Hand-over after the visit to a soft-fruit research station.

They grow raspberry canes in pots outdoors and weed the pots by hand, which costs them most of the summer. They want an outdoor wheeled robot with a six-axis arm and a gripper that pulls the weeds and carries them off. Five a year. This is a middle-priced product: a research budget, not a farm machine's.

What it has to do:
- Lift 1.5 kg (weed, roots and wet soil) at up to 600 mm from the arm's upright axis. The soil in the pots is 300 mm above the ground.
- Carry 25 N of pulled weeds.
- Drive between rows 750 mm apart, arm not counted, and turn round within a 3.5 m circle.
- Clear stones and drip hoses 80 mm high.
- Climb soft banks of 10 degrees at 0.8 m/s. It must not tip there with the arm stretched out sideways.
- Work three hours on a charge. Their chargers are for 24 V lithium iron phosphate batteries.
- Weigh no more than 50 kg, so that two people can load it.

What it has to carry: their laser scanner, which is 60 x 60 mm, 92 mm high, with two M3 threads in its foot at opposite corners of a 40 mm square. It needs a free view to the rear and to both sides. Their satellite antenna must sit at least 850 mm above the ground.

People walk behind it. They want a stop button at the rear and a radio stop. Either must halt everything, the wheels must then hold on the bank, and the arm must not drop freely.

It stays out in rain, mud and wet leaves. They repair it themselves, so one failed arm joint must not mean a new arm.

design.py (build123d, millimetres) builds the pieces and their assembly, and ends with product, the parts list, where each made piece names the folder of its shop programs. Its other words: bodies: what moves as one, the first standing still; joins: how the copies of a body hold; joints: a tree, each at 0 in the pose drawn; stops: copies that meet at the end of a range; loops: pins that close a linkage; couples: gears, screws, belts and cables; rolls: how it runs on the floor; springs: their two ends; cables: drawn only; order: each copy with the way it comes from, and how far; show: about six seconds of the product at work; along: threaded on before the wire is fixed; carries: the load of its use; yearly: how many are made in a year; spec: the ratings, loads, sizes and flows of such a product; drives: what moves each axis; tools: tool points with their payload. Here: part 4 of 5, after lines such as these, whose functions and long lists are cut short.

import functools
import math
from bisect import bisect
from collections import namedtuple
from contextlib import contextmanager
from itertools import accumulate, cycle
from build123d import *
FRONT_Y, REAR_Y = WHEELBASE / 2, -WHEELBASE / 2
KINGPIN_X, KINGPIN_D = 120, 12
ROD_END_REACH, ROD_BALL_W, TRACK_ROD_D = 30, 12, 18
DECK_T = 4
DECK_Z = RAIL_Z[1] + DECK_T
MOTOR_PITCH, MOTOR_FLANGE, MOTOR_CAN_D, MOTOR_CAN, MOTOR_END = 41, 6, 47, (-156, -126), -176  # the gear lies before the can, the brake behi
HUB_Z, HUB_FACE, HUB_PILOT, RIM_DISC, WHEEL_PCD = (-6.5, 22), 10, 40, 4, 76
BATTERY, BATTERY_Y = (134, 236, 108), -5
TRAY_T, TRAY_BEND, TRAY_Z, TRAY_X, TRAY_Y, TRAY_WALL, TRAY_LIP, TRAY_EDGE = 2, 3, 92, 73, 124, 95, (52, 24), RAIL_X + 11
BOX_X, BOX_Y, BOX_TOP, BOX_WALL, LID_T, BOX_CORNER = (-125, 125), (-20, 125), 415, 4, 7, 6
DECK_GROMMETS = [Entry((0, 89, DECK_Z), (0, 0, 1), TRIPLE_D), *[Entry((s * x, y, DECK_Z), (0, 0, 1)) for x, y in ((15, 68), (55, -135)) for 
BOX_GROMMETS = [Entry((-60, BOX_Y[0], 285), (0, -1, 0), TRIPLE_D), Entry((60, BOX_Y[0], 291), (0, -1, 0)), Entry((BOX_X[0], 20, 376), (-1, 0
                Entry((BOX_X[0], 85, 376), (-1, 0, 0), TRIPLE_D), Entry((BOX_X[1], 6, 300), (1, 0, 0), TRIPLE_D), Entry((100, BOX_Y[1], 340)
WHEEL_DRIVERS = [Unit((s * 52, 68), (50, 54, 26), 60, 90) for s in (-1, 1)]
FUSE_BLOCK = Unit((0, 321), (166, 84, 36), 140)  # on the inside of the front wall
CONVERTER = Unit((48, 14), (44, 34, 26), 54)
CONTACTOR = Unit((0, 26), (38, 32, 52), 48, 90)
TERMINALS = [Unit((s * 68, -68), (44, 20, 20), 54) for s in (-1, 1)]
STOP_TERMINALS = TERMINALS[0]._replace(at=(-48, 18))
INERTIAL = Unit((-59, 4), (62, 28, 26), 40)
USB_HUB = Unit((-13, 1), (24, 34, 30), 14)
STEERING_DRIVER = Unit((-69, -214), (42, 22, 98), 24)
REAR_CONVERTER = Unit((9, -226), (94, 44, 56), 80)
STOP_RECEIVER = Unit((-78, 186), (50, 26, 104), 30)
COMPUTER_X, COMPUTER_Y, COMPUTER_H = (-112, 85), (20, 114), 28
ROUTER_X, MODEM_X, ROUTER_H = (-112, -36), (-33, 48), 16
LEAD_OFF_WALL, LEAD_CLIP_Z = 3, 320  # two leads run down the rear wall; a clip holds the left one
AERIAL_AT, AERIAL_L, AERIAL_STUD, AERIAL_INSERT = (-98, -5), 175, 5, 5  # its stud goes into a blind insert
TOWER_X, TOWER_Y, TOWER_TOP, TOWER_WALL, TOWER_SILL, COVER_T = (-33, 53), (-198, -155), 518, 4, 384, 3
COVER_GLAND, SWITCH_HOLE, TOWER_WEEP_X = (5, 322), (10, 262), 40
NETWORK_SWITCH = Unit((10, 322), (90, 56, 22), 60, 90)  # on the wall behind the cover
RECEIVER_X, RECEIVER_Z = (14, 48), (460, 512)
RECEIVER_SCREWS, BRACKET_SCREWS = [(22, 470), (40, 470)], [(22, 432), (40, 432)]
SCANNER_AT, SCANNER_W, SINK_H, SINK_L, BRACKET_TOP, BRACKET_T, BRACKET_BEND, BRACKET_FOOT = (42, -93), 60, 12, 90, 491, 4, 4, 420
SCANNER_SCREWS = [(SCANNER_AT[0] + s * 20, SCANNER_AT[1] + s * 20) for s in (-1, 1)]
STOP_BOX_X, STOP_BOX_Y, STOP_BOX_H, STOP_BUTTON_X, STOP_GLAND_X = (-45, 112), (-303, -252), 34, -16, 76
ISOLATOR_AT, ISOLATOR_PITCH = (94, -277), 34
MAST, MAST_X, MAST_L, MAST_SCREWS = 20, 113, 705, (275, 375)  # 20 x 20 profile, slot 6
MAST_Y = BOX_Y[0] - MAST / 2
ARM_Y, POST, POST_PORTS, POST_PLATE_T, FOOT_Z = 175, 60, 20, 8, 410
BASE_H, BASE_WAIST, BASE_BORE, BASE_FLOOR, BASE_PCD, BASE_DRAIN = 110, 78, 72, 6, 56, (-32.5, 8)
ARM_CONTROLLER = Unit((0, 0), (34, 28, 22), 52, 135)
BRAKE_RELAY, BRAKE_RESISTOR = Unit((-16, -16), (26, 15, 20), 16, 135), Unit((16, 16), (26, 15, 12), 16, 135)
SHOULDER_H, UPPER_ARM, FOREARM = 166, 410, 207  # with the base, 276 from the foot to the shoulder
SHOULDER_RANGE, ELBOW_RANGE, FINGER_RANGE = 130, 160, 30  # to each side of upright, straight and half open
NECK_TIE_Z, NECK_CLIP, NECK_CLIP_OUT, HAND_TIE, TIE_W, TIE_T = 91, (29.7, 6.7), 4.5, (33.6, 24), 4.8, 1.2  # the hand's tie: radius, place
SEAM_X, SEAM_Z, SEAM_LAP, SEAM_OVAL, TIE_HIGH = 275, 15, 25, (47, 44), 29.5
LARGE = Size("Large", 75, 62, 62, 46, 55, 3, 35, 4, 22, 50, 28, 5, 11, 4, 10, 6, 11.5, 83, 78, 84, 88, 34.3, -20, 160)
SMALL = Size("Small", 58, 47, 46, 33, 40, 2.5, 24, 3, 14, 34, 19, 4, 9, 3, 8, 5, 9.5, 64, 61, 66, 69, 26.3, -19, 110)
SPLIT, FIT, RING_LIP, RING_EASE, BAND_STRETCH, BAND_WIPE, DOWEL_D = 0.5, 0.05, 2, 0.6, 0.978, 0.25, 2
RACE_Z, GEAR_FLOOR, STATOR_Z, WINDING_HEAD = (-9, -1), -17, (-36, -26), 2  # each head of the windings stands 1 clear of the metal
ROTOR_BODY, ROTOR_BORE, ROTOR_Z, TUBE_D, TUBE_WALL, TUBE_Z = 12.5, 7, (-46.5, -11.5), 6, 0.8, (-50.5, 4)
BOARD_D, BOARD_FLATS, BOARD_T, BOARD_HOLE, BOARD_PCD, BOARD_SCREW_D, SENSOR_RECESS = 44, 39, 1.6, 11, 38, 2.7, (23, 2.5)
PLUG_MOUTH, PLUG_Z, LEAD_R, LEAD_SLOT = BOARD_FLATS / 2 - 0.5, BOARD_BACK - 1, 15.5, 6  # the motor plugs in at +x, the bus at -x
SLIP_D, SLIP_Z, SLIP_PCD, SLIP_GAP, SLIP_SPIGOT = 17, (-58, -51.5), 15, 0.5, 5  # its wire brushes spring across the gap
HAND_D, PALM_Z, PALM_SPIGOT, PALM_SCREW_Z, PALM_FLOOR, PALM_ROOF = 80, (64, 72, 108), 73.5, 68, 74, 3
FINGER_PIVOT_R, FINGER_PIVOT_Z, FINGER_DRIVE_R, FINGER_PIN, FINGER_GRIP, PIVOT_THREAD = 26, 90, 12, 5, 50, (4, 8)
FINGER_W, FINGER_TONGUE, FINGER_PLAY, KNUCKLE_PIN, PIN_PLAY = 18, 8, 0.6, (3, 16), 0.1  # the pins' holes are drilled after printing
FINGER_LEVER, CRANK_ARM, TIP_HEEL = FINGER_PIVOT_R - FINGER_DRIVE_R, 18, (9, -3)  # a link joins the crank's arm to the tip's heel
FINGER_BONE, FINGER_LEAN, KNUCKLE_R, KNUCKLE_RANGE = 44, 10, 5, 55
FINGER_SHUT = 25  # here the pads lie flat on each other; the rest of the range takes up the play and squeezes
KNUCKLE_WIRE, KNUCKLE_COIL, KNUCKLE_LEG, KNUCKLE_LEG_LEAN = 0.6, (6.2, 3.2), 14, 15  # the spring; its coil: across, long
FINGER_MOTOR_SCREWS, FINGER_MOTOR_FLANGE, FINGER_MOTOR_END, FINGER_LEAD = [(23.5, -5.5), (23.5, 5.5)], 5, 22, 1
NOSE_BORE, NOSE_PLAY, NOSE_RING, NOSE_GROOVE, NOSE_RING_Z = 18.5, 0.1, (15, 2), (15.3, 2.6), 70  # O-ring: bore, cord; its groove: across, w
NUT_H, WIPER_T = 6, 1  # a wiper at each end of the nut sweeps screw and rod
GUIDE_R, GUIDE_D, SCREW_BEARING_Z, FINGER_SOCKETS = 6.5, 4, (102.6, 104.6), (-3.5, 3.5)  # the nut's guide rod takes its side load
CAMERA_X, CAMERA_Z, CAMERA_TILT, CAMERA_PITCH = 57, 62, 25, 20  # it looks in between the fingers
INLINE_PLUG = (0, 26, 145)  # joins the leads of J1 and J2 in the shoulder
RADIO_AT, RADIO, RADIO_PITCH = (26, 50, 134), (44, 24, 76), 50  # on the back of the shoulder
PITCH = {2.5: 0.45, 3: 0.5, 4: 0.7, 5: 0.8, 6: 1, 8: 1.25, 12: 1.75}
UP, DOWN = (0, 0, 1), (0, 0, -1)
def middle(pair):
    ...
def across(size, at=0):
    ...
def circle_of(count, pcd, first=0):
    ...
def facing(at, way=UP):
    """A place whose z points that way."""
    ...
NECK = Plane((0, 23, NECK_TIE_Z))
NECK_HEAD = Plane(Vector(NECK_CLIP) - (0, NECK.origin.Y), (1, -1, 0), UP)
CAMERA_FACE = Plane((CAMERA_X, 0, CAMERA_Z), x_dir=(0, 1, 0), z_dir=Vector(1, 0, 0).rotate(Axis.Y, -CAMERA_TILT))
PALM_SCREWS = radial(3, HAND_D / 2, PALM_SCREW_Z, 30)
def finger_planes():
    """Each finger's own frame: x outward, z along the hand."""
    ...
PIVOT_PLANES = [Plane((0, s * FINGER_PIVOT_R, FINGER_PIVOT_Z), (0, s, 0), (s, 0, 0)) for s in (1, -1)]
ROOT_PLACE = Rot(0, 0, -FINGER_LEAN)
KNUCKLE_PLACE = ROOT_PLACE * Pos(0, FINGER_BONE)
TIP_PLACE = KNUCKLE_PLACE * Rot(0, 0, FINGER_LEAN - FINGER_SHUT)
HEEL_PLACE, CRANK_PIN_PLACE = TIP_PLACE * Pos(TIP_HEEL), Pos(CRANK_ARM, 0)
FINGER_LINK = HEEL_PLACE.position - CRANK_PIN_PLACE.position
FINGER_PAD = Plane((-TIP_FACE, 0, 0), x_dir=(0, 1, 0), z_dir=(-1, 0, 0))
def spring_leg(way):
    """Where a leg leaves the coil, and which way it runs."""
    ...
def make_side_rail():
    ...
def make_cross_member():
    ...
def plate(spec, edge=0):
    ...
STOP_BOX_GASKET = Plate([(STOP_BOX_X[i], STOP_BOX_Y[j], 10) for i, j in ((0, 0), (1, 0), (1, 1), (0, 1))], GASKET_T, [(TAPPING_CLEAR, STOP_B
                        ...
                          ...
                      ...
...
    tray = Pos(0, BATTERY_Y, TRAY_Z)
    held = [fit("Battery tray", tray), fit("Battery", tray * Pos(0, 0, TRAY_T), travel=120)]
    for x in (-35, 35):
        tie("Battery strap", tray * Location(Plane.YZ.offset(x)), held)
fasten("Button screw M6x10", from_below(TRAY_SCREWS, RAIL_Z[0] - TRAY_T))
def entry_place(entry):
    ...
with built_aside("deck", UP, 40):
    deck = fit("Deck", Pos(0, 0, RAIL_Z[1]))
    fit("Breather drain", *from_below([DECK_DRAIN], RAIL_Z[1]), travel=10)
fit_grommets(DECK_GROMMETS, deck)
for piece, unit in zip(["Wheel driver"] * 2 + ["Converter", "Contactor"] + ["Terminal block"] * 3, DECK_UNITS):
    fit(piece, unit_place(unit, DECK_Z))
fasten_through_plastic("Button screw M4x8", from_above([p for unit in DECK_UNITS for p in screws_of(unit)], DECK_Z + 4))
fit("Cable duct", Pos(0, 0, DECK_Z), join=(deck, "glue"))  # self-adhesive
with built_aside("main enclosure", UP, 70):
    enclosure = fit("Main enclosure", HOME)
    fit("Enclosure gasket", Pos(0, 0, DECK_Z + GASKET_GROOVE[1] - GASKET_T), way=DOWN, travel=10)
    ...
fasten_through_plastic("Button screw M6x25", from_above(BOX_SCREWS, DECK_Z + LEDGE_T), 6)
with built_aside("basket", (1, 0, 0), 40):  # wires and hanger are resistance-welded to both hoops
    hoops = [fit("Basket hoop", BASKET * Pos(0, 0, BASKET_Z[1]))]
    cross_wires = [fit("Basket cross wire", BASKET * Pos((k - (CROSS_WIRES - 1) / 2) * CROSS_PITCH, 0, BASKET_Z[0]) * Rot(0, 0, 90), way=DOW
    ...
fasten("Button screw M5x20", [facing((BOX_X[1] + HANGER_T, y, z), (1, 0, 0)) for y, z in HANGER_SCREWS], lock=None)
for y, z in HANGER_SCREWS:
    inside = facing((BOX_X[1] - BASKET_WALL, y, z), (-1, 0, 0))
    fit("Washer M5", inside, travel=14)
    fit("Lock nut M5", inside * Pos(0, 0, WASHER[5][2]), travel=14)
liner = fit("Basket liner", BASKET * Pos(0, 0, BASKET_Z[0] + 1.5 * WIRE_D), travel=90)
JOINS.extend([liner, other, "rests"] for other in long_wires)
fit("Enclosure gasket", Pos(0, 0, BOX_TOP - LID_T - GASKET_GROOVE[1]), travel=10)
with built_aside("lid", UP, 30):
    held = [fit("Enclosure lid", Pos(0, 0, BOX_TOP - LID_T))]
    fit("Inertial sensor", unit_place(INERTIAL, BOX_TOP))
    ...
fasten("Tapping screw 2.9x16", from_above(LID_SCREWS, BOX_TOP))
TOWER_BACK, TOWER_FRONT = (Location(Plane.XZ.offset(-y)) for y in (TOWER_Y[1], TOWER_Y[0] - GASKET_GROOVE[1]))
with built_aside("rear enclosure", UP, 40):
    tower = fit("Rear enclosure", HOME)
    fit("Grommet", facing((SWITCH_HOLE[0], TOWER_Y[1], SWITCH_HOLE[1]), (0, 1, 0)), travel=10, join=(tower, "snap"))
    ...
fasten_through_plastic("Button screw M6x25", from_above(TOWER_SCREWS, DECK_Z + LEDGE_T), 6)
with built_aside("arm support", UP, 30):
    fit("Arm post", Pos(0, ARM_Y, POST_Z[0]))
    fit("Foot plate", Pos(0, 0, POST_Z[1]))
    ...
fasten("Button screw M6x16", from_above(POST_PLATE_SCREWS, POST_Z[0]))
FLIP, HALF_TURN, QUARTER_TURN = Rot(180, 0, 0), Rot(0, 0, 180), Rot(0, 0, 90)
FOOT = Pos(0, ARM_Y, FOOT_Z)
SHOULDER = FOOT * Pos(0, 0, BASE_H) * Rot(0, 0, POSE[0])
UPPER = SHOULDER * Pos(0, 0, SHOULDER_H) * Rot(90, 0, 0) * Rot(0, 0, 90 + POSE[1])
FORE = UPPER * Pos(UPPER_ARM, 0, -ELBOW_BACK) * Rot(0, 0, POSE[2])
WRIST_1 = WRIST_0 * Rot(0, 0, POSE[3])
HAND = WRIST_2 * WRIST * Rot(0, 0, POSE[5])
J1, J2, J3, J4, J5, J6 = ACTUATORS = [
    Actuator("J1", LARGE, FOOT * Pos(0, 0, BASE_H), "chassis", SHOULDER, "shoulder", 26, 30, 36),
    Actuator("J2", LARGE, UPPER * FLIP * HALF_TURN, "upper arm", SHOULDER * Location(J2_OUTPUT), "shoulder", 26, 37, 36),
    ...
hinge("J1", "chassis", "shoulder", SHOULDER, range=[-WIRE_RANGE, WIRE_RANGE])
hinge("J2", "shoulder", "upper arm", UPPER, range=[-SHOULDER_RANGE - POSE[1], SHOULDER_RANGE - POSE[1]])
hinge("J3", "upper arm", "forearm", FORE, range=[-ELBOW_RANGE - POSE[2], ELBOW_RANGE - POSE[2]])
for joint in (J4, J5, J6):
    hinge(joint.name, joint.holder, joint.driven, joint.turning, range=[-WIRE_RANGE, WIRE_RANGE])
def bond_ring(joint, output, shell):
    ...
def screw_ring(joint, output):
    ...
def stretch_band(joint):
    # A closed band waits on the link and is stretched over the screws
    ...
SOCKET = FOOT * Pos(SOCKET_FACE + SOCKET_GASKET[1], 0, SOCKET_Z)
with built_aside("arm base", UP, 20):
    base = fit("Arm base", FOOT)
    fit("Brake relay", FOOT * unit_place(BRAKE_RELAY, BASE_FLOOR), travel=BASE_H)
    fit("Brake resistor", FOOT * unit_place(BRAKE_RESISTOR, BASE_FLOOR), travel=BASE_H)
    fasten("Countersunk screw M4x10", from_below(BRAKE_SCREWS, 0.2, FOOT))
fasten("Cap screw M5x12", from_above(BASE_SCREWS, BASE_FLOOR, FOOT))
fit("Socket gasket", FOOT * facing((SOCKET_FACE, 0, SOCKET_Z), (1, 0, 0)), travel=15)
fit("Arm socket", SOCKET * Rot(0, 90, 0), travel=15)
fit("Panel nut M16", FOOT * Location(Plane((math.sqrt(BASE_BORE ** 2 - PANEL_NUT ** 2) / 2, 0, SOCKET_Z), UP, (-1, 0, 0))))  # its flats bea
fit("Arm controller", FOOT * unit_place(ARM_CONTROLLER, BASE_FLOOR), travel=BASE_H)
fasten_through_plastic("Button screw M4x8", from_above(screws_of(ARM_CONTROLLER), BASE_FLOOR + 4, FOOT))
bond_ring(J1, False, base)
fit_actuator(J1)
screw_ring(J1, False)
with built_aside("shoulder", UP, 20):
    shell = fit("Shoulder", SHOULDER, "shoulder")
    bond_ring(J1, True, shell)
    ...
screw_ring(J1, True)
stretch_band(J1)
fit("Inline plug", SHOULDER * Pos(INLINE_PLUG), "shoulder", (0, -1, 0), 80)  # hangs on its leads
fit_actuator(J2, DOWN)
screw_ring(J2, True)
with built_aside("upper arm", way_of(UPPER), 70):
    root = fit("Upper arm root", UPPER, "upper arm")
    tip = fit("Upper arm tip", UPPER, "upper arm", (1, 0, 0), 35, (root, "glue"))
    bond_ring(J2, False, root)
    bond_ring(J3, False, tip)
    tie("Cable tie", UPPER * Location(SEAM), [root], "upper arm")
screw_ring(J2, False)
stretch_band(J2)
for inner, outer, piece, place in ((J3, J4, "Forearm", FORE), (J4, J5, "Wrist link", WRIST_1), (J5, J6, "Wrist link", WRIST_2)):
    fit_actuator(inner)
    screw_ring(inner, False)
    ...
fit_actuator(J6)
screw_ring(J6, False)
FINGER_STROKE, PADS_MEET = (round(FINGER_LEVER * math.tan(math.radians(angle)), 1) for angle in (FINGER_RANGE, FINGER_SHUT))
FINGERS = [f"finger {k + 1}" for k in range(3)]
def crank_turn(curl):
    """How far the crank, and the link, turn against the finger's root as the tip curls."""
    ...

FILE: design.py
def fit_finger(finger, pivot):
    crank_body, link_body, tip_body, root_body = (f"{finger} {part}" for part in ("crank", "link", "tip", "root"))
    knuckle = pivot * KNUCKLE_PLACE

    def pin(place, body, into):
        fit("Knuckle pin", pivot * place * Pos(0, 0, -KNUCKLE_PIN[1] / 2), body, UP, 20, (into, "press"))

    with built_aside(finger, way_of(pivot, (1, 0, 0)), 35):
        root = fit("Finger root", pivot * ROOT_PLACE, root_body)
        spring = fit("Knuckle spring", knuckle, root_body, (-1, 0, 0), 12)
        tip = fit("Finger tip", pivot * TIP_PLACE, tip_body, way_of(Rot(0, 0, FINGER_SHUT - FINGER_LEAN + KNUCKLE_LEG_LEAN), (0, 1, 0)), 25)
        pin(KNUCKLE_PLACE, tip_body, tip)
        fit("Finger link", pivot * Location(Plane((CRANK_ARM, 0, 0), FINGER_LINK, UP)), link_body, (0, -1, 0), 15)
        pin(HEEL_PLACE, tip_body, tip)
        pin(CRANK_PIN_PLACE, crank_body, fit("Finger crank", pivot, crank_body, (0, -1, 0), 20))
        fit("Finger pad", pivot * TIP_PLACE * Location(FINGER_PAD), tip_body, UP, 6, (tip, "glue"))
    crank, link = crank_turn(KNUCKLE_RANGE)
    hinge(finger, "hand", crank_body, pivot, range=[-FINGER_RANGE, FINGER_RANGE])
    hinge(finger + " link", crank_body, link_body, pivot * CRANK_PIN_PLACE, range=[link - crank, 0])
    hinge(finger + " heel", link_body, tip_body, pivot * HEEL_PLACE, range=[0, KNUCKLE_RANGE - link])
    hinge(finger + " knuckle", tip_body, root_body, knuckle * FLIP, range=[0, KNUCKLE_RANGE])
    LOOPS.append({"between": [root_body, "hand"], "at": spot(pivot), "axis": way_of(pivot)})
    STOPS.extend({"joint": finger + " knuckle", "at": at, "between": [tip, root]} for at in (0, KNUCKLE_RANGE))
    ends = [spot(knuckle * Location(spring_leg(way)), (0, 0, KNUCKLE_LEG)) for way in (-1, 1)]
    SPRINGS.append({"copy": spring, "from": [root_body, ends[0]], "to": [tip_body, ends[1]]})


with built_aside("hand", way_of(HAND), 20):
    shell = fit("Hand shell", HAND, "hand")
    bond_ring(J6, True, shell)
    camera = HAND * Location(CAMERA_FACE)
    fit("Wrist camera", camera, "hand", travel=15)
    fasten("Tapping screw 2.9x13", from_above(circle_of(2, CAMERA_PITCH), 3, camera), "hand", 34)
    with built_aside("palm", way_of(HAND), 60):
        fit("Palm", HAND, "hand")
        for finger, plane in zip(FINGERS, finger_planes()):
            frame, screw_body, nut_body = HAND * Location(plane), finger + " lead screw", finger + " nut"
            trunnion = frame * Pos(FINGER_DRIVE_R, 0, FINGER_PIVOT_Z)
            pivot = frame * Pos(FINGER_PIVOT_R, 0, FINGER_PIVOT_Z) * Rot(90, 0, 0)
            unit = [copy_of("Finger motor", frame, "hand"), copy_of("Finger lead screw", frame * Pos(FINGER_DRIVE_R, 0, 0), screw_body), copy_of("Finger nut", trunnion, nut_body)]
            with built_aside(finger + " drive", way_of(HAND, DOWN), 45):
                wipers = [copy_of("Finger wiper", trunnion * Pos(0, 0, z), nut_body) for z in across(NUT_H + WIPER_T)]
                put(unit + wipers)
                JOINS.extend([wiper, unit[2], "glue"] for wiper in wipers)  # they come bonded to the nut
                fit("Finger seal", frame * Pos(FINGER_DRIVE_R, 0, NOSE_RING_Z), "hand", UP, 42)
            fasten("Tapping screw 2.9x13", from_below(FINGER_MOTOR_SCREWS, PALM_Z[0] - FINGER_MOTOR_FLANGE, frame), "hand")
            JOINTS.append({"name": finger + " drive", "type": "slide", "on": "hand", "moves": nut_body, "at": spot(trunnion), "axis": way_of(HAND, DOWN), "range": [-FINGER_STROKE, FINGER_STROKE]})
            fit_finger(finger, pivot)
            hinge(screw_body, "hand", screw_body, trunnion)
            LOOPS.append({"type": "slot", "between": [finger + " crank", nut_body], "at": spot(trunnion), "axis": way_of(pivot), "along": way_of(frame, (1, 0, 0))})
            COUPLES.append({"follows": screw_body, "drive": finger + " drive", "ratio": 360 / FINGER_LEAD, "between": unit[1:], "unit": True})
            DRIVES.append({"joint": finger + " drive", "by": unit[:2], "rated": 140, "peak": 200, "speed": 16, "brake": True})  # its screw locks itself
        for plane in PIVOT_PLANES:
            fit("Finger pivot screw", HAND * Location(plane) * Pos(0, 0, FINGER_GRIP / 2), "hand", UP, 70)
            fit("Lock nut M4", HAND * Location(plane) * FLIP * Pos(0, 0, FINGER_GRIP / 2), "hand", UP, 18)
    fasten("Tapping screw 2.9x13", [HAND * facing(at, -Vector(way)) for at, way in PALM_SCREWS], "hand")
    tie("Hand tie", HAND * Pos(0, 0, HAND_TIE[1]), [shell], "hand")
screw_ring(J6, True)
stretch_band(J6)

for wheel, frame in WHEELS.items():
    put([copy_of(piece, frame, wheel) for piece in ("Tyre", "Inner tube", "Rim")], way_of(frame), 100)
    fasten("Wheel bolt M8x16", from_above(WHEEL_BOLTS, HUB_FACE + RIM_DISC, frame), wheel)


# ================================================================ cables
# Rails: 24 V from the battery (29.2 V full), through the 40 A main fuse; the isolator switches the battery's enable line. All returns meet on the fuse block.
#   Switched bus, behind the contactor: two wheel drivers (20 A fuse each), steering driver (5 A), arm controller (7.5 A).
#   Live bus: rear converter (7.5 A), converter (3 A), stop receiver and stop terminals (2 A).
#   12 V 8 A from the rear converter: computer and steering logic; the computer passes it on to router, modem, network switch and scanner.
#   5 V 5 A from the converter in the main enclosure: USB hub, and from it inertial sensor and GNSS receiver.
#   The computer's own USB ports feed the camera and the shoulder radio, and reach the arm controller.
# Wheel motors (9 A peak), with their encoders and brakes: one hybrid cable each from its side's dual driver, the rear ones by way of
#   the terminal blocks. Steering motor and encoder: one cable from the steering driver. One CAN port serves the wheel drivers, one the steering.
# Arm: 24 V 6 A and RS-485 from the arm controller through the brake relay to the J1 board, and from board to board through slip rings and
#   cable tubes; the six joints at their rating take 5.1 A. Each board drives its motor's three phases (2.5 A peak), and reads the motor's
#   Hall sensors, the rotor's code disc and the output's magnet. The three finger drives are chained on J6; they take up to 1.4 A
#   for the second in which they close, and none to hold.
# Stop circuit: both contacts of the stop button go by way of the stop terminals to the safety relay in the radio stop receiver. Its instant
#   contacts open the halt lines (yellow) of the wheel drivers, the steering driver and the arm controller, and tell the computer. Its delayed
#   contacts drop the contactor half a second later, and it will not reset unless the contactor's mirror contact has closed.
#   The wheel brakes then close, and the computer stays live. The arm has no brakes: the brake relay falls back and lays its bus on the
#   resistor, so that the motors brake through their bridges' diodes and the arm sinks slowly.
CABLES = []
RED, WHITE, PALE, YELLOW, BLUE, DARK = "#d8323c rubber", "#eceaf0 rubber", "#a9abb0 rubber", "#e0c22e rubber", "#8fb4ea rubber", "black rubber"


def on(body, frame, *points):
    return [(body, Vector(spot(frame, p))) for p in points]


def cable(d, finish, *way):
    """A cable through points of the chassis, and runs of points on other bodies. Gives each station's body, point and heading."""
    stations = [s for run in way for s in (run if isinstance(run, list) else on("chassis", HOME, run))]
    legs = [b[1] - a[1] for a, b in zip(stations, stations[1:])]
    headings = [(a / a.length ** 2 + b / b.length ** 2).normalized() for a, b in zip([legs[0], *legs], [*legs, legs[-1]])]
    CABLES.append({"d": d, "finish": finish, "through": [[body, [round(v, 2) for v in at], [round(v, 4) for v in heading]]
                                                         for (body, at), heading in zip(stations, headings)]})
    return CABLES[-1]["through"]


def thread_on(piece, station):
    body, at, heading = station
    fit(piece, facing(at, heading), body, travel=20)


def through(entry, cell=None, inward=False, drip=0):
    """Through a grommet, or one of its cells, from inside the enclosure or from under the deck; then round a drip loop of that radius."""
    slant = drip * math.sqrt(0.5)
    loop = [(slant - drip, slant), (2 * (slant - drip), 2 * slant), (slant - drip, 3 * slant), (2 * slant - drip, 2 * slant + drip)]
    place = entry_place(entry) * Pos(*((0, 0) if cell is None else CELLS[cell]), 3)
    points = on("chassis", place, (0, 0, -10), (0, 0, 0), *[(0, y, z) for y, z in loop if drip])
    return points[::-1] if inward else points


def top_of(unit, x=0, y=0, floor=DECK_Z):
    return unit.at[0] + x, unit.at[1] + y, floor + unit.size[2]


def onto(at, rise=12):
    return on("chassis", Pos(at), (0, 0, rise), (0, 0, 0))


def off(at, rise=12):
    return onto(at, rise)[::-1]


def fuse_terminal(x, z, out=14):
    return on("chassis", Pos(x, BOX_Y[1] - BOX_WALL - FUSE_BLOCK.size[2], z), (0, 0, 0), (0, -out, 0))


def stop_terminal(way, row):
    return top_of(STOP_TERMINALS, 11 * way - 16.5, 5 * row)


def coil(body, frame, radius, quarters, rise):
    return on(body, frame, *[(x, y, k * rise) for k, (x, y) in zip(range(quarters), cycle(circle_of(4, 2 * radius)))])


def spare_length(at, turn, radius, turns):
    """What is too long is coiled."""
    return coil("chassis", Pos(at) * Rot(turn), radius, 4 * turns, 1.25)


BATTERY_HOLE, *WHEEL_HOLES = DECK_GROMMETS
*REAR_WALL_HOLES, LEFT_REAR_HOLE, LEFT_FRONT_HOLE, RIGHT_HOLE, FRONT_HOLE = BOX_GROMMETS
PLUG_TOP, COMPUTER_Z, STOP_HOLE_Z = TRAY_Z + TRAY_T + BATTERY[2] + 10, BOX_TOP + COMPUTER_H / 2, SHELF_Z[1] + 15


def from_battery(cell, top):
    return on("chassis", entry_place(BATTERY_HOLE), *[(*CELLS[cell], z - DECK_Z) for z in (PLUG_TOP, DECK_Z, top)])


# Battery, fuses, contactor
for cell, finish in ((RIGHT, RED), (LEFT, DARK)):
    cable(4.5, finish, from_battery(cell, FUSE_BLOCK.at[1] - FUSE_BLOCK.size[1] / 2))
cable(2, PALE, from_battery(TOP, DECK_Z + 12), (-6, 68, 280), (-28, 44, 292), onto(stop_terminal(3, 1), 16))
cable(4.5, RED, fuse_terminal(-8, 350), (-8, 38, 338), onto(top_of(CONTACTOR, -8, 0), 16))
cable(4.5, RED, off(top_of(CONTACTOR, 8, 0)), (8, 36, 324), fuse_terminal(8, 332, 24)[::-1])
cable(3, DARK, fuse_terminal(36, 345), (38, 30, 324), onto(top_of(CONVERTER, -14, 0), 20))
for side, driver in zip(SIDES, WHEEL_DRIVERS):
    for x, finish in ((42, RED), (50, DARK)):
        cable(4, finish, fuse_terminal(side * x, 300, 8), (side * x, 60, 293), onto(top_of(driver, side * x - driver.at[0], -14.5), 8))
cable(2.5, BLUE, off(top_of(WHEEL_DRIVERS[0], 22, -14.5)), (-20, 53, 298), (20, 53, 298), onto(top_of(WHEEL_DRIVERS[1], -22, -14.5)))
cable(3.5, BLUE, fuse_terminal(-60, 322), (-66, 40, 300), (-66, 8, 283), through(REAR_WALL_HOLES[0], LEFT), (-63, -48, 281), onto(top_of(TERMINALS[0], 6, 3), 5))
cable(2.5, DARK, off(top_of(CONVERTER, 14, 8), 60), (20, 12, 376), (-80, 15, 373), through(LEFT_REAR_HOLE, RIGHT, drip=10), (-149, 14, 402), (-136, 13, 440), (-110, 12, 460), (-60, 10, 456),
      (-28, 7, 460), onto(top_of(USB_HUB, -5, 6, BOX_TOP), 4))

# Stop terminals: supply, contactor, and the halt lines
cable(2.5, RED, fuse_terminal(-30, 345), (-40, 36, 324), onto(stop_terminal(2, 1), 24))
cable(3, PALE, off(stop_terminal(3, 0), 36), (-20, 15, 313), onto(top_of(CONTACTOR, -8, -13), 6))
cable(2, YELLOW, off(stop_terminal(0, 1), 14), (-73, 34, 288), onto(top_of(WHEEL_DRIVERS[0], -20, -22), 8))
cable(2, YELLOW, off(stop_terminal(2, 0), 40), (-26, 34, 350), (40, 46, 340), onto(top_of(WHEEL_DRIVERS[1], 20, -22), 24))
cable(2, YELLOW, off(stop_terminal(1, -1), 8), (-54, 3, 281), through(REAR_WALL_HOLES[0], RIGHT), (-54, -50, 281), onto(top_of(TERMINALS[0], 16, 3), 5))


# Wheels and steering
def into_motor(body, frame, way):
    return on(body, frame, *[(way * (MOTOR_CAN_D / 2 + out), 0, middle(MOTOR_CAN)) for out in (3, 0)])


for k, (side, hand) in enumerate(SIDES.items()):
    driver, terminal, front, rear = WHEEL_DRIVERS[k], TERMINALS[k], WHEELS[f"front {hand} wheel"], WHEELS[f"rear {hand} wheel"]
    cable(6, DARK, off(top_of(driver, side * 16, 0), 18), (side * 60, 68, 306), (side * 42, 68, 314), (side * 23, 68, 306), (side * 15, 68, 284), (side * 15, 68, 262),
          through(WHEEL_HOLES[k], inward=True), (side * 18, 74, 220), (side * 24, 92, 210), (side * 30, 122, 208),
          (side * 46, 146, 188), (side * 68, 163, 166), into_motor("chassis", front, -side))
    cable(6, DARK, off(top_of(driver, side * 5, -21), 6), (side * 58, 27, 294), (side * 60, 0, 292), through(REAR_WALL_HOLES[k], (TOP, None)[k]), (side * 65, -48, 290),
          onto(top_of(terminal, side * 4, 3), 6))
    cable(6, DARK, off(top_of(terminal, side * -6, -5), 8), (side * 60, -100, 290), (side * 55, -135, 266), through(WHEEL_HOLES[k + 2], inward=True),
          (side * 49, -137, 210), (side * 31, -135, 196), (side * 33, -132, 160), (side * 56, -143, 151), into_motor(f"{hand} knuckle", rear, side))
cable(3, YELLOW, (-KINGPIN_X + 6, REAR_Y - 17, 280), (-108, -244, 276), (-122, -252, 236), (-104, -252, 222), (-84, -238, 228), (-82, STEERING_DRIVER.at[1] - 11, 228))
cable(4, BLUE, off(top_of(STEERING_DRIVER, 12, 0, SHELF_Z[1]), 6), (-64, -194, 326), (-84, -140, 300), (-90, -90, 292), onto(top_of(TERMINALS[0], -16, -4), 10))

# From the computer: the steering's bus and the rear wheels' encoder taps to the terminal blocks, and the wheel drivers' bus
for x, terminal in zip((COMPUTER_X[0], COMPUTER_X[1] + 3), TERMINALS):
    y = BOX_Y[0] - LEAD_OFF_WALL
    cable(2.5, DARK, (0.95 * x, COMPUTER_Y[0], BOX_TOP + 5), (x, 8, BOX_TOP + 4), (x, -12, BOX_TOP + 4.5), (x, y + 1, BOX_TOP + 2.5), (x, y - 1, BOX_TOP - 8), (x, y, 390), (x, y, LEAD_CLIP_Z), (x, y, 304), (x, y - 4, 290),
          ((x + terminal.at[0]) / 2, -44, 280), onto(top_of(terminal, math.copysign(16, x), 6), 8))
cable(4, DARK, (COMPUTER_X[0], 60, COMPUTER_Z), (-130, 56, COMPUTER_Z - 2), (-152, 36, 360), (-158, 14, 280), (-142, -12, 252), (-130, -40, 250), (-112, -64, 255),
      (TERMINALS[0].at[0] - TERMINALS[0].size[0] / 2, TERMINALS[0].at[1], DECK_Z + 14))
cable(4, DARK, (COMPUTER_X[0], 46, COMPUTER_Z), (-128, 42, COMPUTER_Z), (-158, 28, 408), through(LEFT_REAR_HOLE, LEFT, True, 16), (-94, 34, 354), onto(top_of(WHEEL_DRIVERS[0], -22, -14.5), 40))

# Rear converter, stop box and isolator
CONVERTER_TOP = functools.partial(top_of, REAR_CONVERTER, floor=SHELF_Z[1])
cable(4, RED, fuse_terminal(56, 340), (64, 30, 326), (92, 3, 304), through(RIGHT_HOLE, LEFT), (146, -26, 292), (152, -100, 330),
      spare_length((147, -195, 356), (55, 20, 60), 34, 2)[:-1], (112, -212, 306), (70, -228, 296), onto(CONVERTER_TOP(40, 0)))
cable(3, RED, off(CONVERTER_TOP(28, -12), 14), (70, -236, 312), (128, -196, 352), (140, -110, 380), (138, -48, 400), (128, 4, 432), (108, 32, COMPUTER_Z + 4),
      (95, 46, COMPUTER_Z), (COMPUTER_X[1], 48, COMPUTER_Z))
cable(3, DARK, off(CONVERTER_TOP(20, -14), 16), (56, -244, 306), (120, -256, 306), spare_length((131, -246, 336), (70, 0, 20), 22, 2)[:6], (132, -216, 378), (140, -140, 366), (144, -52, 384),
      (134, 6, 440), (112, 60, COMPUTER_Z + 6), (96, 79, COMPUTER_Z), (COMPUTER_X[1], 80, COMPUTER_Z))
STOP_GLAND = Pos(STOP_GLAND_X, STOP_BOX_Y[1], STOP_HOLE_Z)
cable(6.5, WHITE, on("chassis", STOP_GLAND, (0, -14, 0), (0, 0, 0), (0, 18, 0), (0, 26, 0)), (82, -204, 246), (98, -222, 290), (103, -244, 330), (99, -245, 390), (104, -228, 452), (126, -203, 478),
      (150, -172, 410), (146, -126, 316), (154, -50, 284), (154, -6, 291), through(RIGHT_HOLE, RIGHT, True), (84, 11, 297), (10, 0, 322), (-24, 6, 312), onto(stop_terminal(3, -1), 24))
cable(2.5, RED, (STOP_BUTTON_X, STOP_BOX_Y[0] + 26, STOP_HOLE_Z), (STOP_BUTTON_X, -270, STOP_HOLE_Z), (6, -261, STOP_HOLE_Z), (50, -270, STOP_HOLE_Z), on("chassis", STOP_GLAND, (0, -14, 0)))
cable(2.5, DARK, (ISOLATOR_AT[0] - 6, ISOLATOR_AT[1], STOP_HOLE_Z + 3), (81, ISOLATOR_AT[1] + 2, STOP_HOLE_Z + 2), on("chassis", STOP_GLAND, (0, -14, 0)))
cable(3, RED, (-58, STEERING_DRIVER.at[1] - 11, 246), (-56, -240, 248), (-36, -274, 250), (16, -292, 249), (52, -290, 254), (56, -270, 272), (46, -254, 282), onto(CONVERTER_TOP(34, -16), 9))

# Sensors
GLAND = Pos(spot(TOWER_FRONT, (*COVER_GLAND, COVER_T)))
SWITCH_FACE, RECEIVER_PLUG = TOWER_Y[1] - TOWER_WALL - NETWORK_SWITCH.size[2], (middle(RECEIVER_X), -190, RECEIVER_Z[0] - 30)
cable(6, PALE, (COVER_GLAND[0], SWITCH_FACE, COVER_GLAND[1]), on("chassis", GLAND, (0, 0, 0), (0, -24, 0)), (12, -262, 312), (36, -282, 272), (74, -294, 266), (70, -322, 252),
      (26, -322, 214), (34, -328, 142), (70, -332, 122), (100, -326, 160), (108, -316, 232), (122, -278, 286), (132, -210, 330), (132, -100, 356), (140, -40, 408),
      (132, 10, 446), (118, 80, 442), (102, 112, COMPUTER_Z + 2), (COMPUTER_X[1], 112, COMPUTER_Z))
for knot, tip in (((104, -317, 232), (178, -450, 372)), ((150, -240, 338), (190, -348, 346))):  # the uncut tails of two cable ties
    cable(2.5, WHITE, knot, tip)
cable(3, DARK, off(RECEIVER_PLUG, -14), (35, -214, 388), (52, -232, 334), (86, -236, 304), (112, -196, 290), (116, -110, 296), (140, -56, 350), (150, -30, 446), (165, -20, 530),
      (159, -14, 658), (148, -12, 740), (127, -16, 812), (MAST_X + 13, MAST_Y, 880), (MAST_X + 14, MAST_Y, DECK_Z + MAST_L - 12), (MAST_X + 14, MAST_Y, DECK_Z + MAST_L))
cable(4, DARK, (SCANNER_AT[0] + 20, SCANNER_AT[1] - SCANNER_W / 2, 516), (68, -138, 514), (82, -142, 480), (82, -135, 372), (84, -128, 306), (50, -118, 282), (16, -132, SWITCH_HOLE[1]),
      (SWITCH_HOLE[0], TOWER_Y[1], SWITCH_HOLE[1]), (SWITCH_HOLE[0], -163, SWITCH_HOLE[1] + 1), (SWITCH_HOLE[0], -174, NETWORK_SWITCH.at[1] - NETWORK_SWITCH.size[0] / 2))
cable(2.5, DARK, (RECEIVER_X[0], -180, 490), (2, -182, 488), (-16, -208, 462), (-44, -186, 430), (-40, -100, 428), (-20, -36, 432), (USB_HUB.at[0], USB_HUB.at[1] - USB_HUB.size[1] / 2, BOX_TOP + 17))
cable(2.5, DARK, off(top_of(USB_HUB, -6, -6, BOX_TOP), 4), (-28, 2, 458), onto(top_of(INERTIAL, 26, 10.5, BOX_TOP), 6))
cable(2.5, DARK, off(top_of(USB_HUB, 6, 0, BOX_TOP), 3), (6, 2, 455), (18, 4, 440), (20, 12, COMPUTER_Z), (20, COMPUTER_Y[0], COMPUTER_Z))
cable(2, DARK, (AERIAL_AT[0] - 2, AERIAL_AT[1] + 5, BOX_TOP + 16), (-102, 8, 438), (-102, 14, 450), (-102, COMPUTER_Y[0], 452))
for x in (ROUTER_X[1] - 14, MODEM_X[0] + 14):
    cable(2.5, RED, (x, COMPUTER_Y[1], 452), (x, 120, 451), (x, 128, 441), (x, 120, 432), (x, COMPUTER_Y[1], 431))
RECEIVER_FACE = STOP_RECEIVER.at[1] - STOP_RECEIVER.size[1] / 2
cable(5, PALE, (-62, RECEIVER_FACE, 470), (-56, 150, 474), (-50, 132, 516), (-88, 138, 552), (-130, 126, 518), (-152, 102, 448), (-172, 85, 408), through(LEFT_FRONT_HOLE, RIGHT, True, 20),
      (-96, 62, 376), (-66, 30, 344), onto(stop_terminal(1, 1), 40))
cable(3, RED, off(top_of(STOP_RECEIVER, -4, 0, FOOT_Z), 5), (-98, 166, 528), (-138, 130, 496), (-184, 100, 464), (-180, 90, 420), (-161, 90, 398), through(LEFT_FRONT_HOLE, LEFT, True, 11),
      (-102, 76, 367), (-88, 58, 360), fuse_terminal(-72, 352)[::-1])
cable(2.5, DARK, (-90, RECEIVER_FACE, 440), (-90, 160, 440), (-96, 130, COMPUTER_Z), (-96, COMPUTER_Y[1], COMPUTER_Z))

# The arm's supply and bus, from joint to joint: 24 V, its return, and a twisted pair
CORE_D, CORE_BEND, LEAD_D, LEAD_BEND = 1.3, 4.2, 1.1, 3.6  # AWG 22 and AWG 24 in PTFE, which the plugs' contacts take
cable(5, DARK, fuse_terminal(64, 322, 6), (70, 64, 325), (85, 58, 330), (100, 68, 335), (105, 92, 337), through(FRONT_HOLE, LEFT, drip=20), (108, 174, 410),
      on("chassis", SOCKET, (44, 1.3, 0), (18, 1.3, 0)))
cable(2, YELLOW, off(stop_terminal(2, -1), 50), (-10, 14, 356), (70, 34, 360), (98, 84, 348), through(FRONT_HOLE, TOP, drip=10), (113, 169, 412),
      on("chassis", SOCKET, (44, -1.3, 2.7), (18, -1.3, 2.7)))
cable(2.5, DARK, (56, COMPUTER_Y[1], COMPUTER_Z), (58, 128, COMPUTER_Z), (88, 150, 436), (88, 168, 441), on("chassis", SOCKET, (34, -2.6, 0), (18, -2.6, 0)))


def arc(x, z, radius, *angles):
    return [(x + u, 0, z + v) for angle in angles for u, v in circle_of(1, 2 * radius, angle)]


def jumper(body, frame, a, b, rise):
    """A bow between two terminals that face the same way."""
    a, b = Vector(a), Vector(b)
    return on(body, frame, *[a + (b - a) * (1 - x) / 2 + Vector(0, 0, rise * z) for x, _, z in arc(0, 0, 1, 0, 45, 90, 135, 180)])


def in_tube(joint, x=0, y=0):
    """From the slip ring's rotor out to the output side."""
    return on(joint.driven, joint.turning, *[(x, y, z) for z in (TUBE_Z[0] + SLIP_SPIGOT, TUBE_Z[0] / 2, TUBE_Z[1] - 2, TUBE_Z[1] + 2)])


def to_board(joint, aside, straight=False):
    """Into the plug at the board's edge: straight along the link, or from behind the actuator."""
    way_in = [(-PLUG_MOUTH - 6, 0, PLUG_Z)] if straight else arc(-PLUG_MOUTH - 0.5, PLUG_Z - CORE_BEND, CORE_BEND, 180, 135)
    return on(joint.holder, joint.fixed * Pos(0, aside, 0), *way_in, (-PLUG_MOUTH, 0, PLUG_Z))


def service_loop(joint, aside, turn):
    """Slack in the output's ring, so that the next actuator is plugged in before it goes into its link."""
    frame = joint.turning * Rot(0, 0, turn)
    return on(joint.driven, frame, (1, -5.5 - aside, 11)) + coil(joint.driven, frame * Pos(0, 0, 12), 10 + aside, 6, 1.3)


def finger_socket(k, which, aside):
    return finger_planes()[k].from_local_coords((FINGER_DRIVE_R + aside, FINGER_SOCKETS[which], FINGER_MOTOR_END))


IN_BASE = functools.partial(top_of, floor=BASE_FLOOR)
cable(CORE_D, RED, jumper("chassis", FOOT, IN_BASE(BRAKE_RELAY, -6, 6), IN_BASE(BRAKE_RESISTOR, -4, 8), 16))
cable(CORE_D, DARK, jumper("chassis", FOOT, IN_BASE(BRAKE_RESISTOR, 3, 1), IN_BASE(ARM_CONTROLLER, 2, 8), 12))

cable(CORE_D, YELLOW, on("chassis", SOCKET * Pos(0, 0, 1.5), (-10, 0, 0), (-18, 0, 1), (-32, 0, 2)), on("chassis", FOOT, IN_BASE(ARM_CONTROLLER, -2, 0)))
for finish, aside in ((RED, -CORE_D), (BLUE, 0), (DARK, CORE_D)):
    beside = Pos(0, aside, 0)
    cable(CORE_D, finish, on("chassis", SOCKET * beside, (-10, 0, 0), (-16, 0, 0.5), (-24, 0, 1)), on("chassis", FOOT * beside, IN_BASE(ARM_CONTROLLER, 8, 0)))
    cable(CORE_D, finish, jumper("chassis", FOOT * Pos(aside, -aside, 0), IN_BASE(ARM_CONTROLLER, 0, -8), IN_BASE(BRAKE_RELAY, 5, -3), 9))
    cable(CORE_D, finish, on("chassis", FOOT * beside, IN_BASE(BRAKE_RELAY), (-15, -16, 32), (0, -20, 39)), coil("chassis", FOOT * Pos(0, 0, 40), 19 + aside, 6, 1),
          on("chassis", FOOT * beside, (-18, 10, 46)), to_board(J1, aside))
    cable(CORE_D, finish, in_tube(J1, aside), service_loop(J1, aside, -90),
          on("shoulder", SHOULDER * Pos(aside, 0, 0), (4, 12, 36), (0, 18, 70), (0, 25, 110), *(Vector(INLINE_PLUG) + (0, 0, z) for z in (-8, 6, 9)), (0, 18, SHOULDER_H - 1)),
          in_tube(J2, 0, aside)[::-1])
    cable(CORE_D, finish, to_board(J2, aside, True)[::-1], on("upper arm", UPPER * beside, (52, 0, 48), (95, 0, 30)),
          coil("upper arm", UPPER * Pos(120, 0, 27) * Rot(0, 90, 0), 15 + aside, 9, 3),
          on("upper arm", UPPER * beside, (200, 0, 20), (SEAM_X, 0, SEAM_Z), (340, 0, 12), (368, 0, 16)), to_board(J3, -aside, True))
    cable(CORE_D, finish, in_tube(J3, 0, -aside), service_loop(J3, aside, 180),
          on("forearm", FORE * beside, (18, 5, -24), (44, 0, -24), (78, 0, -19), (112, 0, -2), (140, 0, 18)), to_board(J4, -aside))
    for inner, outer in ((J4, J5), (J5, J6)):
        cable(CORE_D, finish, in_tube(inner, 0, aside), service_loop(inner, aside, 135), to_board(outer, aside))
    # The hand is plugged in at arm's length; its slack then coils under the motors
    cable(CORE_D, finish, in_tube(J6, 0, aside), on("hand", HAND, (6, -3 - aside, 10.5)), coil("hand", HAND * Pos(0, 0, 11), 18 + aside, 5, 1),
          on("hand", HAND * Pos(finger_socket(0, 0, aside)), (6, 0, -6), (0, 0, -1), (0, 0, 0)))
    for k in (0, 1):
        cable(CORE_D, finish, jumper("hand", HAND, finger_socket(k, 1, aside), finger_socket(k + 1, 0, aside), -6 - 3 * (k == 0)))
for joint in ACTUATORS:  # three phases, and the Hall sensors' flat lead
    for d, finish, y in ((LEAD_D, RED, 0.75), (LEAD_D, YELLOW, -0.75), (LEAD_D, BLUE, -2.25), (0.8, PALE, 2.25)):
        cable(d, finish, on(joint.holder, joint.fixed * Pos(0, y, 0), (LEAD_R, 0, STATOR_Z[0]), *arc(LEAD_R + LEAD_BEND, PLUG_Z + 3 * LEAD_BEND, LEAD_BEND, 180, 225),
                            *arc(BOARD_FLATS / 2, PLUG_Z + LEAD_BEND, LEAD_BEND, 90, 45, 0, -45), (PLUG_MOUTH, 0, PLUG_Z)))

# The radio wire's slack for J1 hangs in front of the main enclosure
radio_wire = cable(3, RED, (72, COMPUTER_Y[1], COMPUTER_Z), (72, 124, COMPUTER_Z - 1), (66, 136, 410), (48, 137, 352), (50, 137, 330), (64, 138, 321), (77, 139, 331), (80, 139, 354),
                   (83, 133, 420), (82, 140, 460), (81, 146, 480), (80, 152, 500), (72, 162, 550), (57, 180, 587),
                   on("shoulder", SHOULDER * Location(NECK) * Location(NECK_HEAD) * Pos(NECK_CLIP_OUT, 0), (2, 20, -1), (0, 4, 0), (0, -4, 0)),
                   on("shoulder", SHOULDER, (16, -6, 90), (-10, -8, 85), (-36, 3, 77), (-36, 33, 70), (-8, 49, 70), (18, 58, 74), (RADIO_AT[0], 62, 86),
                      (RADIO_AT[0], 62, RADIO_AT[2] - RADIO[2] / 2)))
thread_on("Radio plug", radio_wire[10])
# The camera's wires arch clear over the wrist; their slack for its three joints lies in two turns before the hand's tie
for finish, k, loop in ((RED, 0, [(70, 110, 42), (98, 176, 50), (138, 226, 55), (190, 228, 58), (214, 223, 60), (216, 217, 60), (218, 211, 60), (166, 152, 62), (138, 76, 64), (114, -6, 64), (108, -56, 38), (146, -54, 12)]),
                        (DARK, 1, [(66, 122, 46), (120, 132, 54), (162, 162, 56), (198, 216, 66), (172, 150, 70), (142, 76, 69), (120, 16, 68), (120, -32, 58), (152, -54, 34), (196, -50, 18)])):
    beside = Pos(0, 0, 3 * k)
    wire_way = cable(
          2.5, finish, (COMPUTER_X[1], 110 - 24 * k, COMPUTER_Z + 8), (96, 110 - 20 * k, 442), (90, 110, 470 + 5 * k), (64, 112, 517 + 4 * k), (16, 112, 569 + 4 * k), (-34, 118, 588 + 4 * k),
          on("upper arm", UPPER, *loop),
          on("upper arm", UPPER * beside, (240, -38, 13), (SEAM_X, -TIE_HIGH, 13), (296 + 12 * k, -32, 38), (308 + 18 * k, -2, 52), (313 + 26 * k, 86, 48), (298 + 14 * k, 157, 36),
             (260, 178 + 8 * k, 20), (238, 138, 4), (246, 96, -8), (282, 66, -14), (330, 66, -8)),
          on("forearm", FORE * beside, (88, 40, 38), (125, 18, 74), (146, 0, 101)),
          on("first wrist link", WRIST_1 * Pos(-k, 2 * k, 2.4 * k), (81, -22, -45), (112, -23, -23), (129, -30, 0), (147, -32, 18), (160, -16, 20), (142, 1, 9),
             (117, 12, 4), (109, 5, 23), (132, -2, 51), (145, 16, 55), (124, 36, 46), (101, 51, 44), (91, 54, 62)),
          on("hand", HAND * Pos(HAND_TIE[0] + 1.3, 2.6 * k - 1.3, HAND_TIE[1]), (9, 10, -35), (2.5, 1, -15), (0, 0, -3), (0, 0, 3), (7, 0, 14), (20, 0, 14), (35, 0, 13)),
          on("hand", HAND * Location(CAMERA_FACE), (4 * k - 2, -22, 11), (4 * k - 2, -11.5, 11)))
    if finish == RED:
        thread_on("Wire splice", wire_way[11])


# ================================================================ pieces
def made(material, finish, *names):
    return {name: {"folder": name.lower().replace(" ", "_"), "material": material, "finish": finish} for name in names}


def bought(what, finish, grams, material=None, threads=None):
    return {"bought": what, "finish": finish, "grams": grams, **({"material": material} if material else {}), **({"threads": threads} if threads else {})}


def female(m, places, z, pitch=None):
    return [{"male": False, "d": m, "pitch": pitch or PITCH[m], "from": [x, y, z[0]], "to": [x, y, z[1]]} for x, y in places]


def male(m, start, end, pitch=None):
    return [{"male": True, "d": m, "pitch": pitch or PITCH[m], "from": start, "to": end}]


def floor_threads(unit):
    return female(4, circle_of(2, unit.pitch), (0, 7))


def actuator_parts(size, gear_size, motor, grams):
    reducer = f"strain wave reducer size {gear_size}, {size.ratio}:1, with sealed crossed-roller bearing"
    parts = {"stator": bought(motor, "copper", grams[0], "copper"), "rotor": bought(motor, "blackened steel", grams[1], "steel"),
             "wave generator": bought(reducer, "steel", grams[2], "steel"), "flexspline": bought(reducer, "steel", grams[3], "steel"),
             "circular spline": bought(reducer, "steel", grams[4], "steel"), "crossed-roller outer ring": bought(reducer, "steel", grams[5], "steel"),
             "crossed-roller inner ring": bought(reducer, "steel", grams[6], "steel", female(size.out_m, circle_of(6, size.out_pcd), (SPLIT, RACE_Z[0] + 1)))}
    return {f"{size.name} {part}": what for part, what in parts.items()}


AL, SHEET, GLOSS, GREEN, GREY, BLACK = "aluminium 6061-T6", "aluminium 5052-H32", "#141518 plastic", "#0f6b47 paint", "#c3c6cc plastic", "#1d1e21 plastic"
WHEEL = "pneumatic wheel 4.10/3.50-6, block tread"
WHEEL_MOTOR = "geared flat brushless motor 24 V 70 W, 0.14 N m, with three planetary stages 80:1, 8 N m at its hollow output, encoder and spring-applied brake"
STEERING_MOTOR = "geared DC motor 24 V 20 W, 400:1, with absolute encoder and suppression"
FINGER_MOTOR = "linear actuator 140 N, 16 mm/s: brushless motor 24 V 9 W with two planetary stages 21:1, encoder, driver board, sealed nose, self-locking lead screw, nut with wipers, end bearing and guide rod"
SLIP_RING = "separate slip ring, 4 ways, 6 A: rotor 5.8 with leads, brush block for board mount"
STANDARD = {"Cap screw": "ISO4762", "Button screw": "ISO7380", "Countersunk screw": "ISO10642", "Tapping screw": "TAPPING", "Wheel bolt": "ISO4017",
            "Set screw": "ISO4026", "Lock nut": "ISO10511", "Thin nut": "ISO4035", "Washer": "ISO7089", "Dowel": "ISO2338"}
PIECES = {
    **made("aluminium 6063-T6", "aluminium", "Side rail", "Cross member", "Mast", "Arm post"),
    **made("aluminium 6063-T6", "#232427 anodised aluminium", "Scanner heat sink"),
    **made(AL, "aluminium", "Front plate", "Post plate", "Wheel yoke", "Steering yoke", "Bearing housing", "Wheel hub",
           *[f"{kind} {part}" for kind in ("Large", "Small") for part in ("housing", "output flange", "end plate", "housing ring", "output ring")]),
    **made(AL, "#1b1c1f anodised aluminium", "Kingpin plate", "Axle post", "Foot plate", "Arm base"),
    **made(SHEET, "#1b1c1f anodised aluminium", "Deck", "Battery tray", "Scanner bracket"),
    **made("mild steel S235", GREEN, "Axle beam", "Tail plate", "Track rod"),
    **made("mild steel S235", "zinc steel", "Steering arm"),
    **made("steel C45", "zinc steel", "Axle", "Bearing spacer"),
    **made("stainless steel 303", "stainless steel", "Rotor shaft", "Kingpin"),
    **made("stainless steel 304", "stainless steel", "Cable tube", "Basket hoop", "Basket cross wire", "Basket long wire", "Basket hanger"),
    **made("ASA", GLOSS, "Shoulder", "Upper arm root", "Upper arm tip", "Forearm", "Wrist link", "Hand shell", "Palm",
           "Finger crank", "Finger root", "Finger tip", "Finger link"),
    **made("ASA", GREY, "Main enclosure", "Enclosure lid", "Rear enclosure", "Rear cover"),
    **made("ASA", "#34363a plastic", "Stop box"),
    **made("PETG", "#dfe5dc plastic", "Basket liner"),
    **made("silicone", "#d3dae3 rubber", "Large band", "Small band"),
    **made("silicone", "#8e8f94 rubber", "Thermal pad"),
    **made("foam", "black rubber", "Enclosure gasket", "Stop box gasket", "Rear cover gasket"),
    **made("rubber EPDM", "#6d7077 rubber", "Finger pad"),
    **made("FR4", "green plastic", "Drive board"),
    **actuator_parts(LARGE, 17, "frameless brushless motor 50 x 14, 24 V, 0.25 N m, with Hall sensors", (77, 33, 22, 14, 62, 60, 55)),
    **actuator_parts(SMALL, 11, "frameless brushless motor 34 x 14, 24 V, 0.08 N m, with Hall sensors", (38, 12, 10, 7, 36, 32, 30)),
    "Rotor bearing outer ring": {"bought": "BEARING 6800"}, "Rotor bearing inner ring": {"bought": "BEARING 6800"},
    "Axle bearing outer ring": {"bought": "BEARING 6004"}, "Axle bearing inner ring": {"bought": "BEARING 6004"},
    "Wave spring": bought("wave spring washer 16 x 18.8, 1.5 free, for bearing preload", "steel", 0.3, "spring steel"),
    "Rotor encoder disc": bought("reflective code disc 19 on a hub, track radius 7.95, with index", "aluminium", 0.6, "aluminium"),
    "Output encoder magnet": bought("diametral ring magnet 10 x 6 x 4, N48H, for the absolute output encoder", "nickel", 1.5),
    "Tube bush": bought("polymer plain bush 6 x 7 x 4", "#e4d98a plastic", 0.1, "PTFE"),
    "Tube liner": bought("silicone sleeving 4.4 x 0.2", "white rubber", 0.2, "silicone"),
    "Slip ring body": bought(SLIP_RING, BLACK, 4), "Slip ring rotor": bought(SLIP_RING, "brass", 2),
    "Finger motor": bought(FINGER_MOTOR, "steel", 48), "Finger lead screw": bought(FINGER_MOTOR, "steel", 4, "steel"), "Finger nut": bought(FINGER_MOTOR, "brass", 3, "brass"),
    "Finger wiper": bought(FINGER_MOTOR, "black rubber", 0.1, "TPU"), "Finger seal": {"bought": "ORING 15x2"},
    "Finger pivot screw": bought("shoulder screw 5 x 50, M4", "stainless steel", 10, "stainless steel",
                                 male(PIVOT_THREAD[0], [0, 0, -FINGER_GRIP], [0, 0, -FINGER_GRIP - PIVOT_THREAD[1]])),
    "Knuckle pin": bought("knurled pin 3 x 16", "stainless steel", 0.9, "stainless steel"),
    "Knuckle spring": bought("torsion spring, wire 0.6, outside 6.2, 4 turns, legs 14, fitted 20 degrees from free", "stainless steel", 0.2, "stainless spring steel 301"),
    "Inline plug": bought("inline plug and socket, 4 ways, 6 A, latching", "white plastic", 1),
    "Wrist camera": bought("depth camera 5 V 2 W", "#55585f plastic", 45),
    "Shoulder radio": bought("radio link 5 V 1 W with aerial", "#3b414c plastic", 70),
    "Arm controller": bought("arm bus controller 24 V 6 A, USB to RS-485, with soft start and halt input", "#2b5e3a plastic", 60),
    "Brake relay": bought("change-over relay 10 A, coil 24 V, sealed", BLACK, 18, threads=floor_threads(BRAKE_RELAY)),
    "Brake resistor": bought("aluminium-housed resistor 1 ohm 10 W", "#d9a343 paint", 10, threads=floor_threads(BRAKE_RESISTOR)),
    "Socket gasket": bought("flat gasket 16 x 20 x 1, EPDM", "black rubber", 0.2, "rubber EPDM"),
    "Arm socket": bought("circular panel socket M16, 8 ways, 8 A, sealed, with keyed plug", BLACK, 10, threads=male(16, [0, 0, 0], [0, 0, -10], 1)),
    "Tyre": bought(WHEEL, "#2c2b2d rubber", 1300, "rubber"), "Inner tube": bought(WHEEL, "black rubber", 200, "rubber"), "Rim": bought(WHEEL, "#26221f paint", 800, "steel"),
    "Wheel gearmotor": bought(WHEEL_MOTOR, "steel", 850), "Wheel gearmotor output": bought(WHEEL_MOTOR, "steel", 40, "steel"),
    "Steering gearmotor": bought(STEERING_MOTOR, "#5c5148 paint", 520), "Steering gearmotor shaft": bought(STEERING_MOTOR, "steel", 25, "steel"),
    "Steering encoder cap": bought(STEERING_MOTOR, "#f1ead8 plastic", 35),
    "Hub key": bought("parallel key DIN 6885 A 6 x 6 x 20", "steel", 5, "steel"), "Motor key": bought("parallel key DIN 6885 A 4 x 4 x 18", "steel", 2, "steel"),
    "Hub washer": bought("hardened washer DIN 6340, 13 x 35 x 5", "zinc steel", 32, "steel"),
    "Frame washer": bought("hardened washer DIN 6340, 8.4 x 23 x 4", "zinc steel", 11, "steel"),
    "Sealing washer M4": bought("bonded sealing washer M4, stainless steel and EPDM", "stainless steel", 0.4, "stainless steel"),
    "Breather drain": bought("breather drain M8", "nickel", 6, threads=male(8, [0, 0, 0], [0, 0, -DECK_T])),
    "Kingpin clip": {"bought": "DIN6799 8", "finish": "stainless steel"},
    "Kingpin bush": bought("sintered bronze flanged bush 12 x 16 x 8", "bronze", 8, "sintered bronze"),
    "Rod end": bought("rod end M8, male", "zinc steel", 30, "steel", male(8, [ROD_END_REACH - 9, 0, 0], [ROD_END_REACH + 14, 0, 0])),
    "Rod end ball": bought("rod end M8, male", "steel", 9, "steel"),
    "Slot nut M6": bought("T-slot nut M6, slot 8", "zinc steel", 6, "steel", female(6, [(0, 0)], (-0.6, -7))),
    "Battery": bought("LiFePO4 battery 24 V 20 Ah with protection board, thermistor, enable line and charge socket", BLACK, 5600),
    "Battery strap": bought("webbing strap 25 with buckle", "black fabric", 25, "fabric"),
    "Stack strap": bought("hook-and-loop strap 20", "#2a272d fabric", 10, "fabric"),
    "Wheel driver": bought("dual brushless motor driver 24 V 2 x 15 A, CAN, with halt input and brake outputs", BLACK, 160),
    "Steering driver": bought("motor driver 24 V 5 A, CAN, with halt input", "#17508f plastic", 130, threads=floor_threads(STEERING_DRIVER)),
    "Fuse block": bought("fuse block with 40 A main fuse, eight branch fuses on two buses, and return bar", BLACK, 260, threads=floor_threads(FUSE_BLOCK)),
    "Converter": bought("converter 24 V to 5 V 5 A", "aluminium", 110),
    "Rear converter": bought("converter 24 V to 12 V 8 A", "#33302e paint", 420, threads=floor_threads(REAR_CONVERTER)),
    "Contactor": bought("contactor 50 A, coil 24 V, with mirror contact", BLACK, 180),
    "Terminal block": bought("plug-in terminal block, 2 x 8 ways, 15 A", "white plastic", 30),
    "Cable duct": bought("slotted cable duct 21 x 24, self-adhesive", "#55565a plastic", 35, "PVC"),
    "Grommet": bought("snap-in membrane grommet, EPDM, for a hole of 16 in a wall of 4", "black rubber", 1, "rubber EPDM"),
    "Triple grommet": bought("snap-in membrane grommet with three cells, each for one cable of 2 to 6.5, EPDM, for a hole of 25 in a wall of 4", "#b9bcc2 rubber", 3, "rubber EPDM"),
    "Lead clip": bought("cable clip for a lead of 2.5, self-adhesive", BLACK, 0.3, "PA6"),
    "Cable gland": {"bought": "GLAND M12", "finish": "#b9bcc2 plastic"}, "Gland nut": {"bought": "ISO4035 M12x1.5"},
    "Computer": bought("fanless computer 12 V 30 W with two CAN ports", BLACK, 850),
    "Router": bought("wireless router 12 V 4 W", "#26252a plastic", 130),
    "Radio modem": bought("radio modem 12 V 2 W for position corrections", "#8d939e paint", 150),
    "Inertial sensor": bought("inertial sensor 5 V 1 W with membrane vent", "#d9a343 paint", 70, threads=floor_threads(INERTIAL)),
    "USB hub": bought("USB hub 5 V", "#5f6771 plastic", 40, threads=floor_threads(USB_HUB)),
    "Network switch": bought("network switch, 5 ports, 12 V 3 W", "#3a3f47 paint", 160, threads=floor_threads(NETWORK_SWITCH)),
    "Cable tie": bought("cable tie 4.8 x 300", BLACK, 2, "PA6"),
    "Neck tie": bought("cable tie 4.8 x 300 with a clip for a lead of 3", BLACK, 2, "PA6"),
    "Hand tie": bought("cable tie 4.8 x 250", BLACK, 2, "PA6"),
    "Wire splice": bought("adhesive-lined heat-shrink splice sleeve 5 x 12", RED, 0.3, "PVC"),
    "Radio plug": bought("inline plug and socket, round, 4 ways, 2 A, sealed", BLACK, 3),
    "Aerial": bought("rod aerial 2.4 GHz", BLACK, 20, threads=male(4, [0, 0, 0], [0, 0, -AERIAL_STUD])), "Aerial insert": {"bought": "INSERT M4x5"},
    "GNSS receiver": bought("GNSS receiver 5 V 1 W", "#2b2a30 plastic", 80, threads=female(4, RECEIVER_SCREWS, (0, 7))),
    "GNSS antenna": bought("GNSS patch antenna", "#3c3d4a plastic", 60, threads=male(5, [0, 0, 0], [0, 0, -9])),
    "Laser scanner": bought("planar laser scanner 12 V 8 W, 270 degrees", "#22262d plastic", 300,
                            threads=female(3, [(x - SCANNER_AT[0], y - SCANNER_AT[1]) for x, y in SCANNER_SCREWS], (0, 8))),
    "Stop receiver": bought("radio stop receiver 24 V with two-channel safety relay, instant and delayed contacts", "#4b5c62 plastic", 150, threads=floor_threads(STOP_RECEIVER)),
    "Stop button": bought("emergency stop button 16, latching, two contacts, 24 V 3 A", "#c4172b plastic", 20, threads=male(16, [0, 0, 0], [0, 0, -12], 1)),
    "Panel nut M16": bought("panel nut M16 x 1", BLACK, 2, threads=female(16, [(0, 0)], (0, 4), 1)),
    "Isolator": bought("isolator key switch for the battery's enable line, 24 V 5 A", "#ff6a22 plastic", 30),
}


def standard(name):
    kind, _, size = name.partition(",")[0].rpartition(" ")
    return {"bought": f"{STANDARD[kind]} {size}", "finish": "steel" if kind == "Dowel" else "zinc steel"}


PIECES.update({name: standard(name) for name in PLACES if name not in PIECES})

# Electrical parts that stand in the open; the scanner and the GNSS antenna are the station's own
OPEN_AIR = ("Wheel gearmotor", "Wheel gearmotor output", "Steering gearmotor", "Steering gearmotor shaft", "Steering encoder cap", "Battery",
            "Steering driver", "Rear converter", "Terminal block", "Computer", "Router", "Radio modem", "Inertial sensor", "USB hub", "Aerial",
            "GNSS receiver", "Stop receiver", "Stop button", "Isolator", "Shoulder radio", "Wrist camera")
for name in OPEN_AIR:
    PIECES[name]["bought"] += ", IP65 with its leads fitted"


def copies(piece, shape):
    return [place * shape for place in PLACES[piece]]


if __name__ == "__main__":
    assembly = Compound(children=[
        *copies("Cross member", make_cross_member()),  # Cross member
        *copies("Side rail", make_side_rail()),  # Side rail
        *copies("Front plate", make_front_plate()),  # Front plate
        *copies("Kingpin plate", make_kingpin_plate()),  # Kingpin plate
        *copies("Stop box", make_stop_box()),  # Stop box
        *copies("Stop box gasket", plate(STOP_BOX_GASKET)),  # Stop box gasket
        *copies("Axle post", make_axle_post()),  # Axle post
        *copies("Axle beam", make_axle_beam()),  # Axle beam
        *copies("Tail plate", make_tail_plate()),  # Tail plate
        *copies("Wheel yoke", make_wheel_yoke()),  # Wheel yoke
        *copies("Bearing housing", make_bearing_housing()),  # Bearing housing
        *copies("Axle", make_axle()),  # Axle
        *copies("Bearing spacer", make_bearing_spacer()),  # Bearing spacer
        *copies("Wheel hub", make_wheel_hub()),  # Wheel hub
        *copies("Steering yoke", make_steering_yoke()),  # Steering yoke
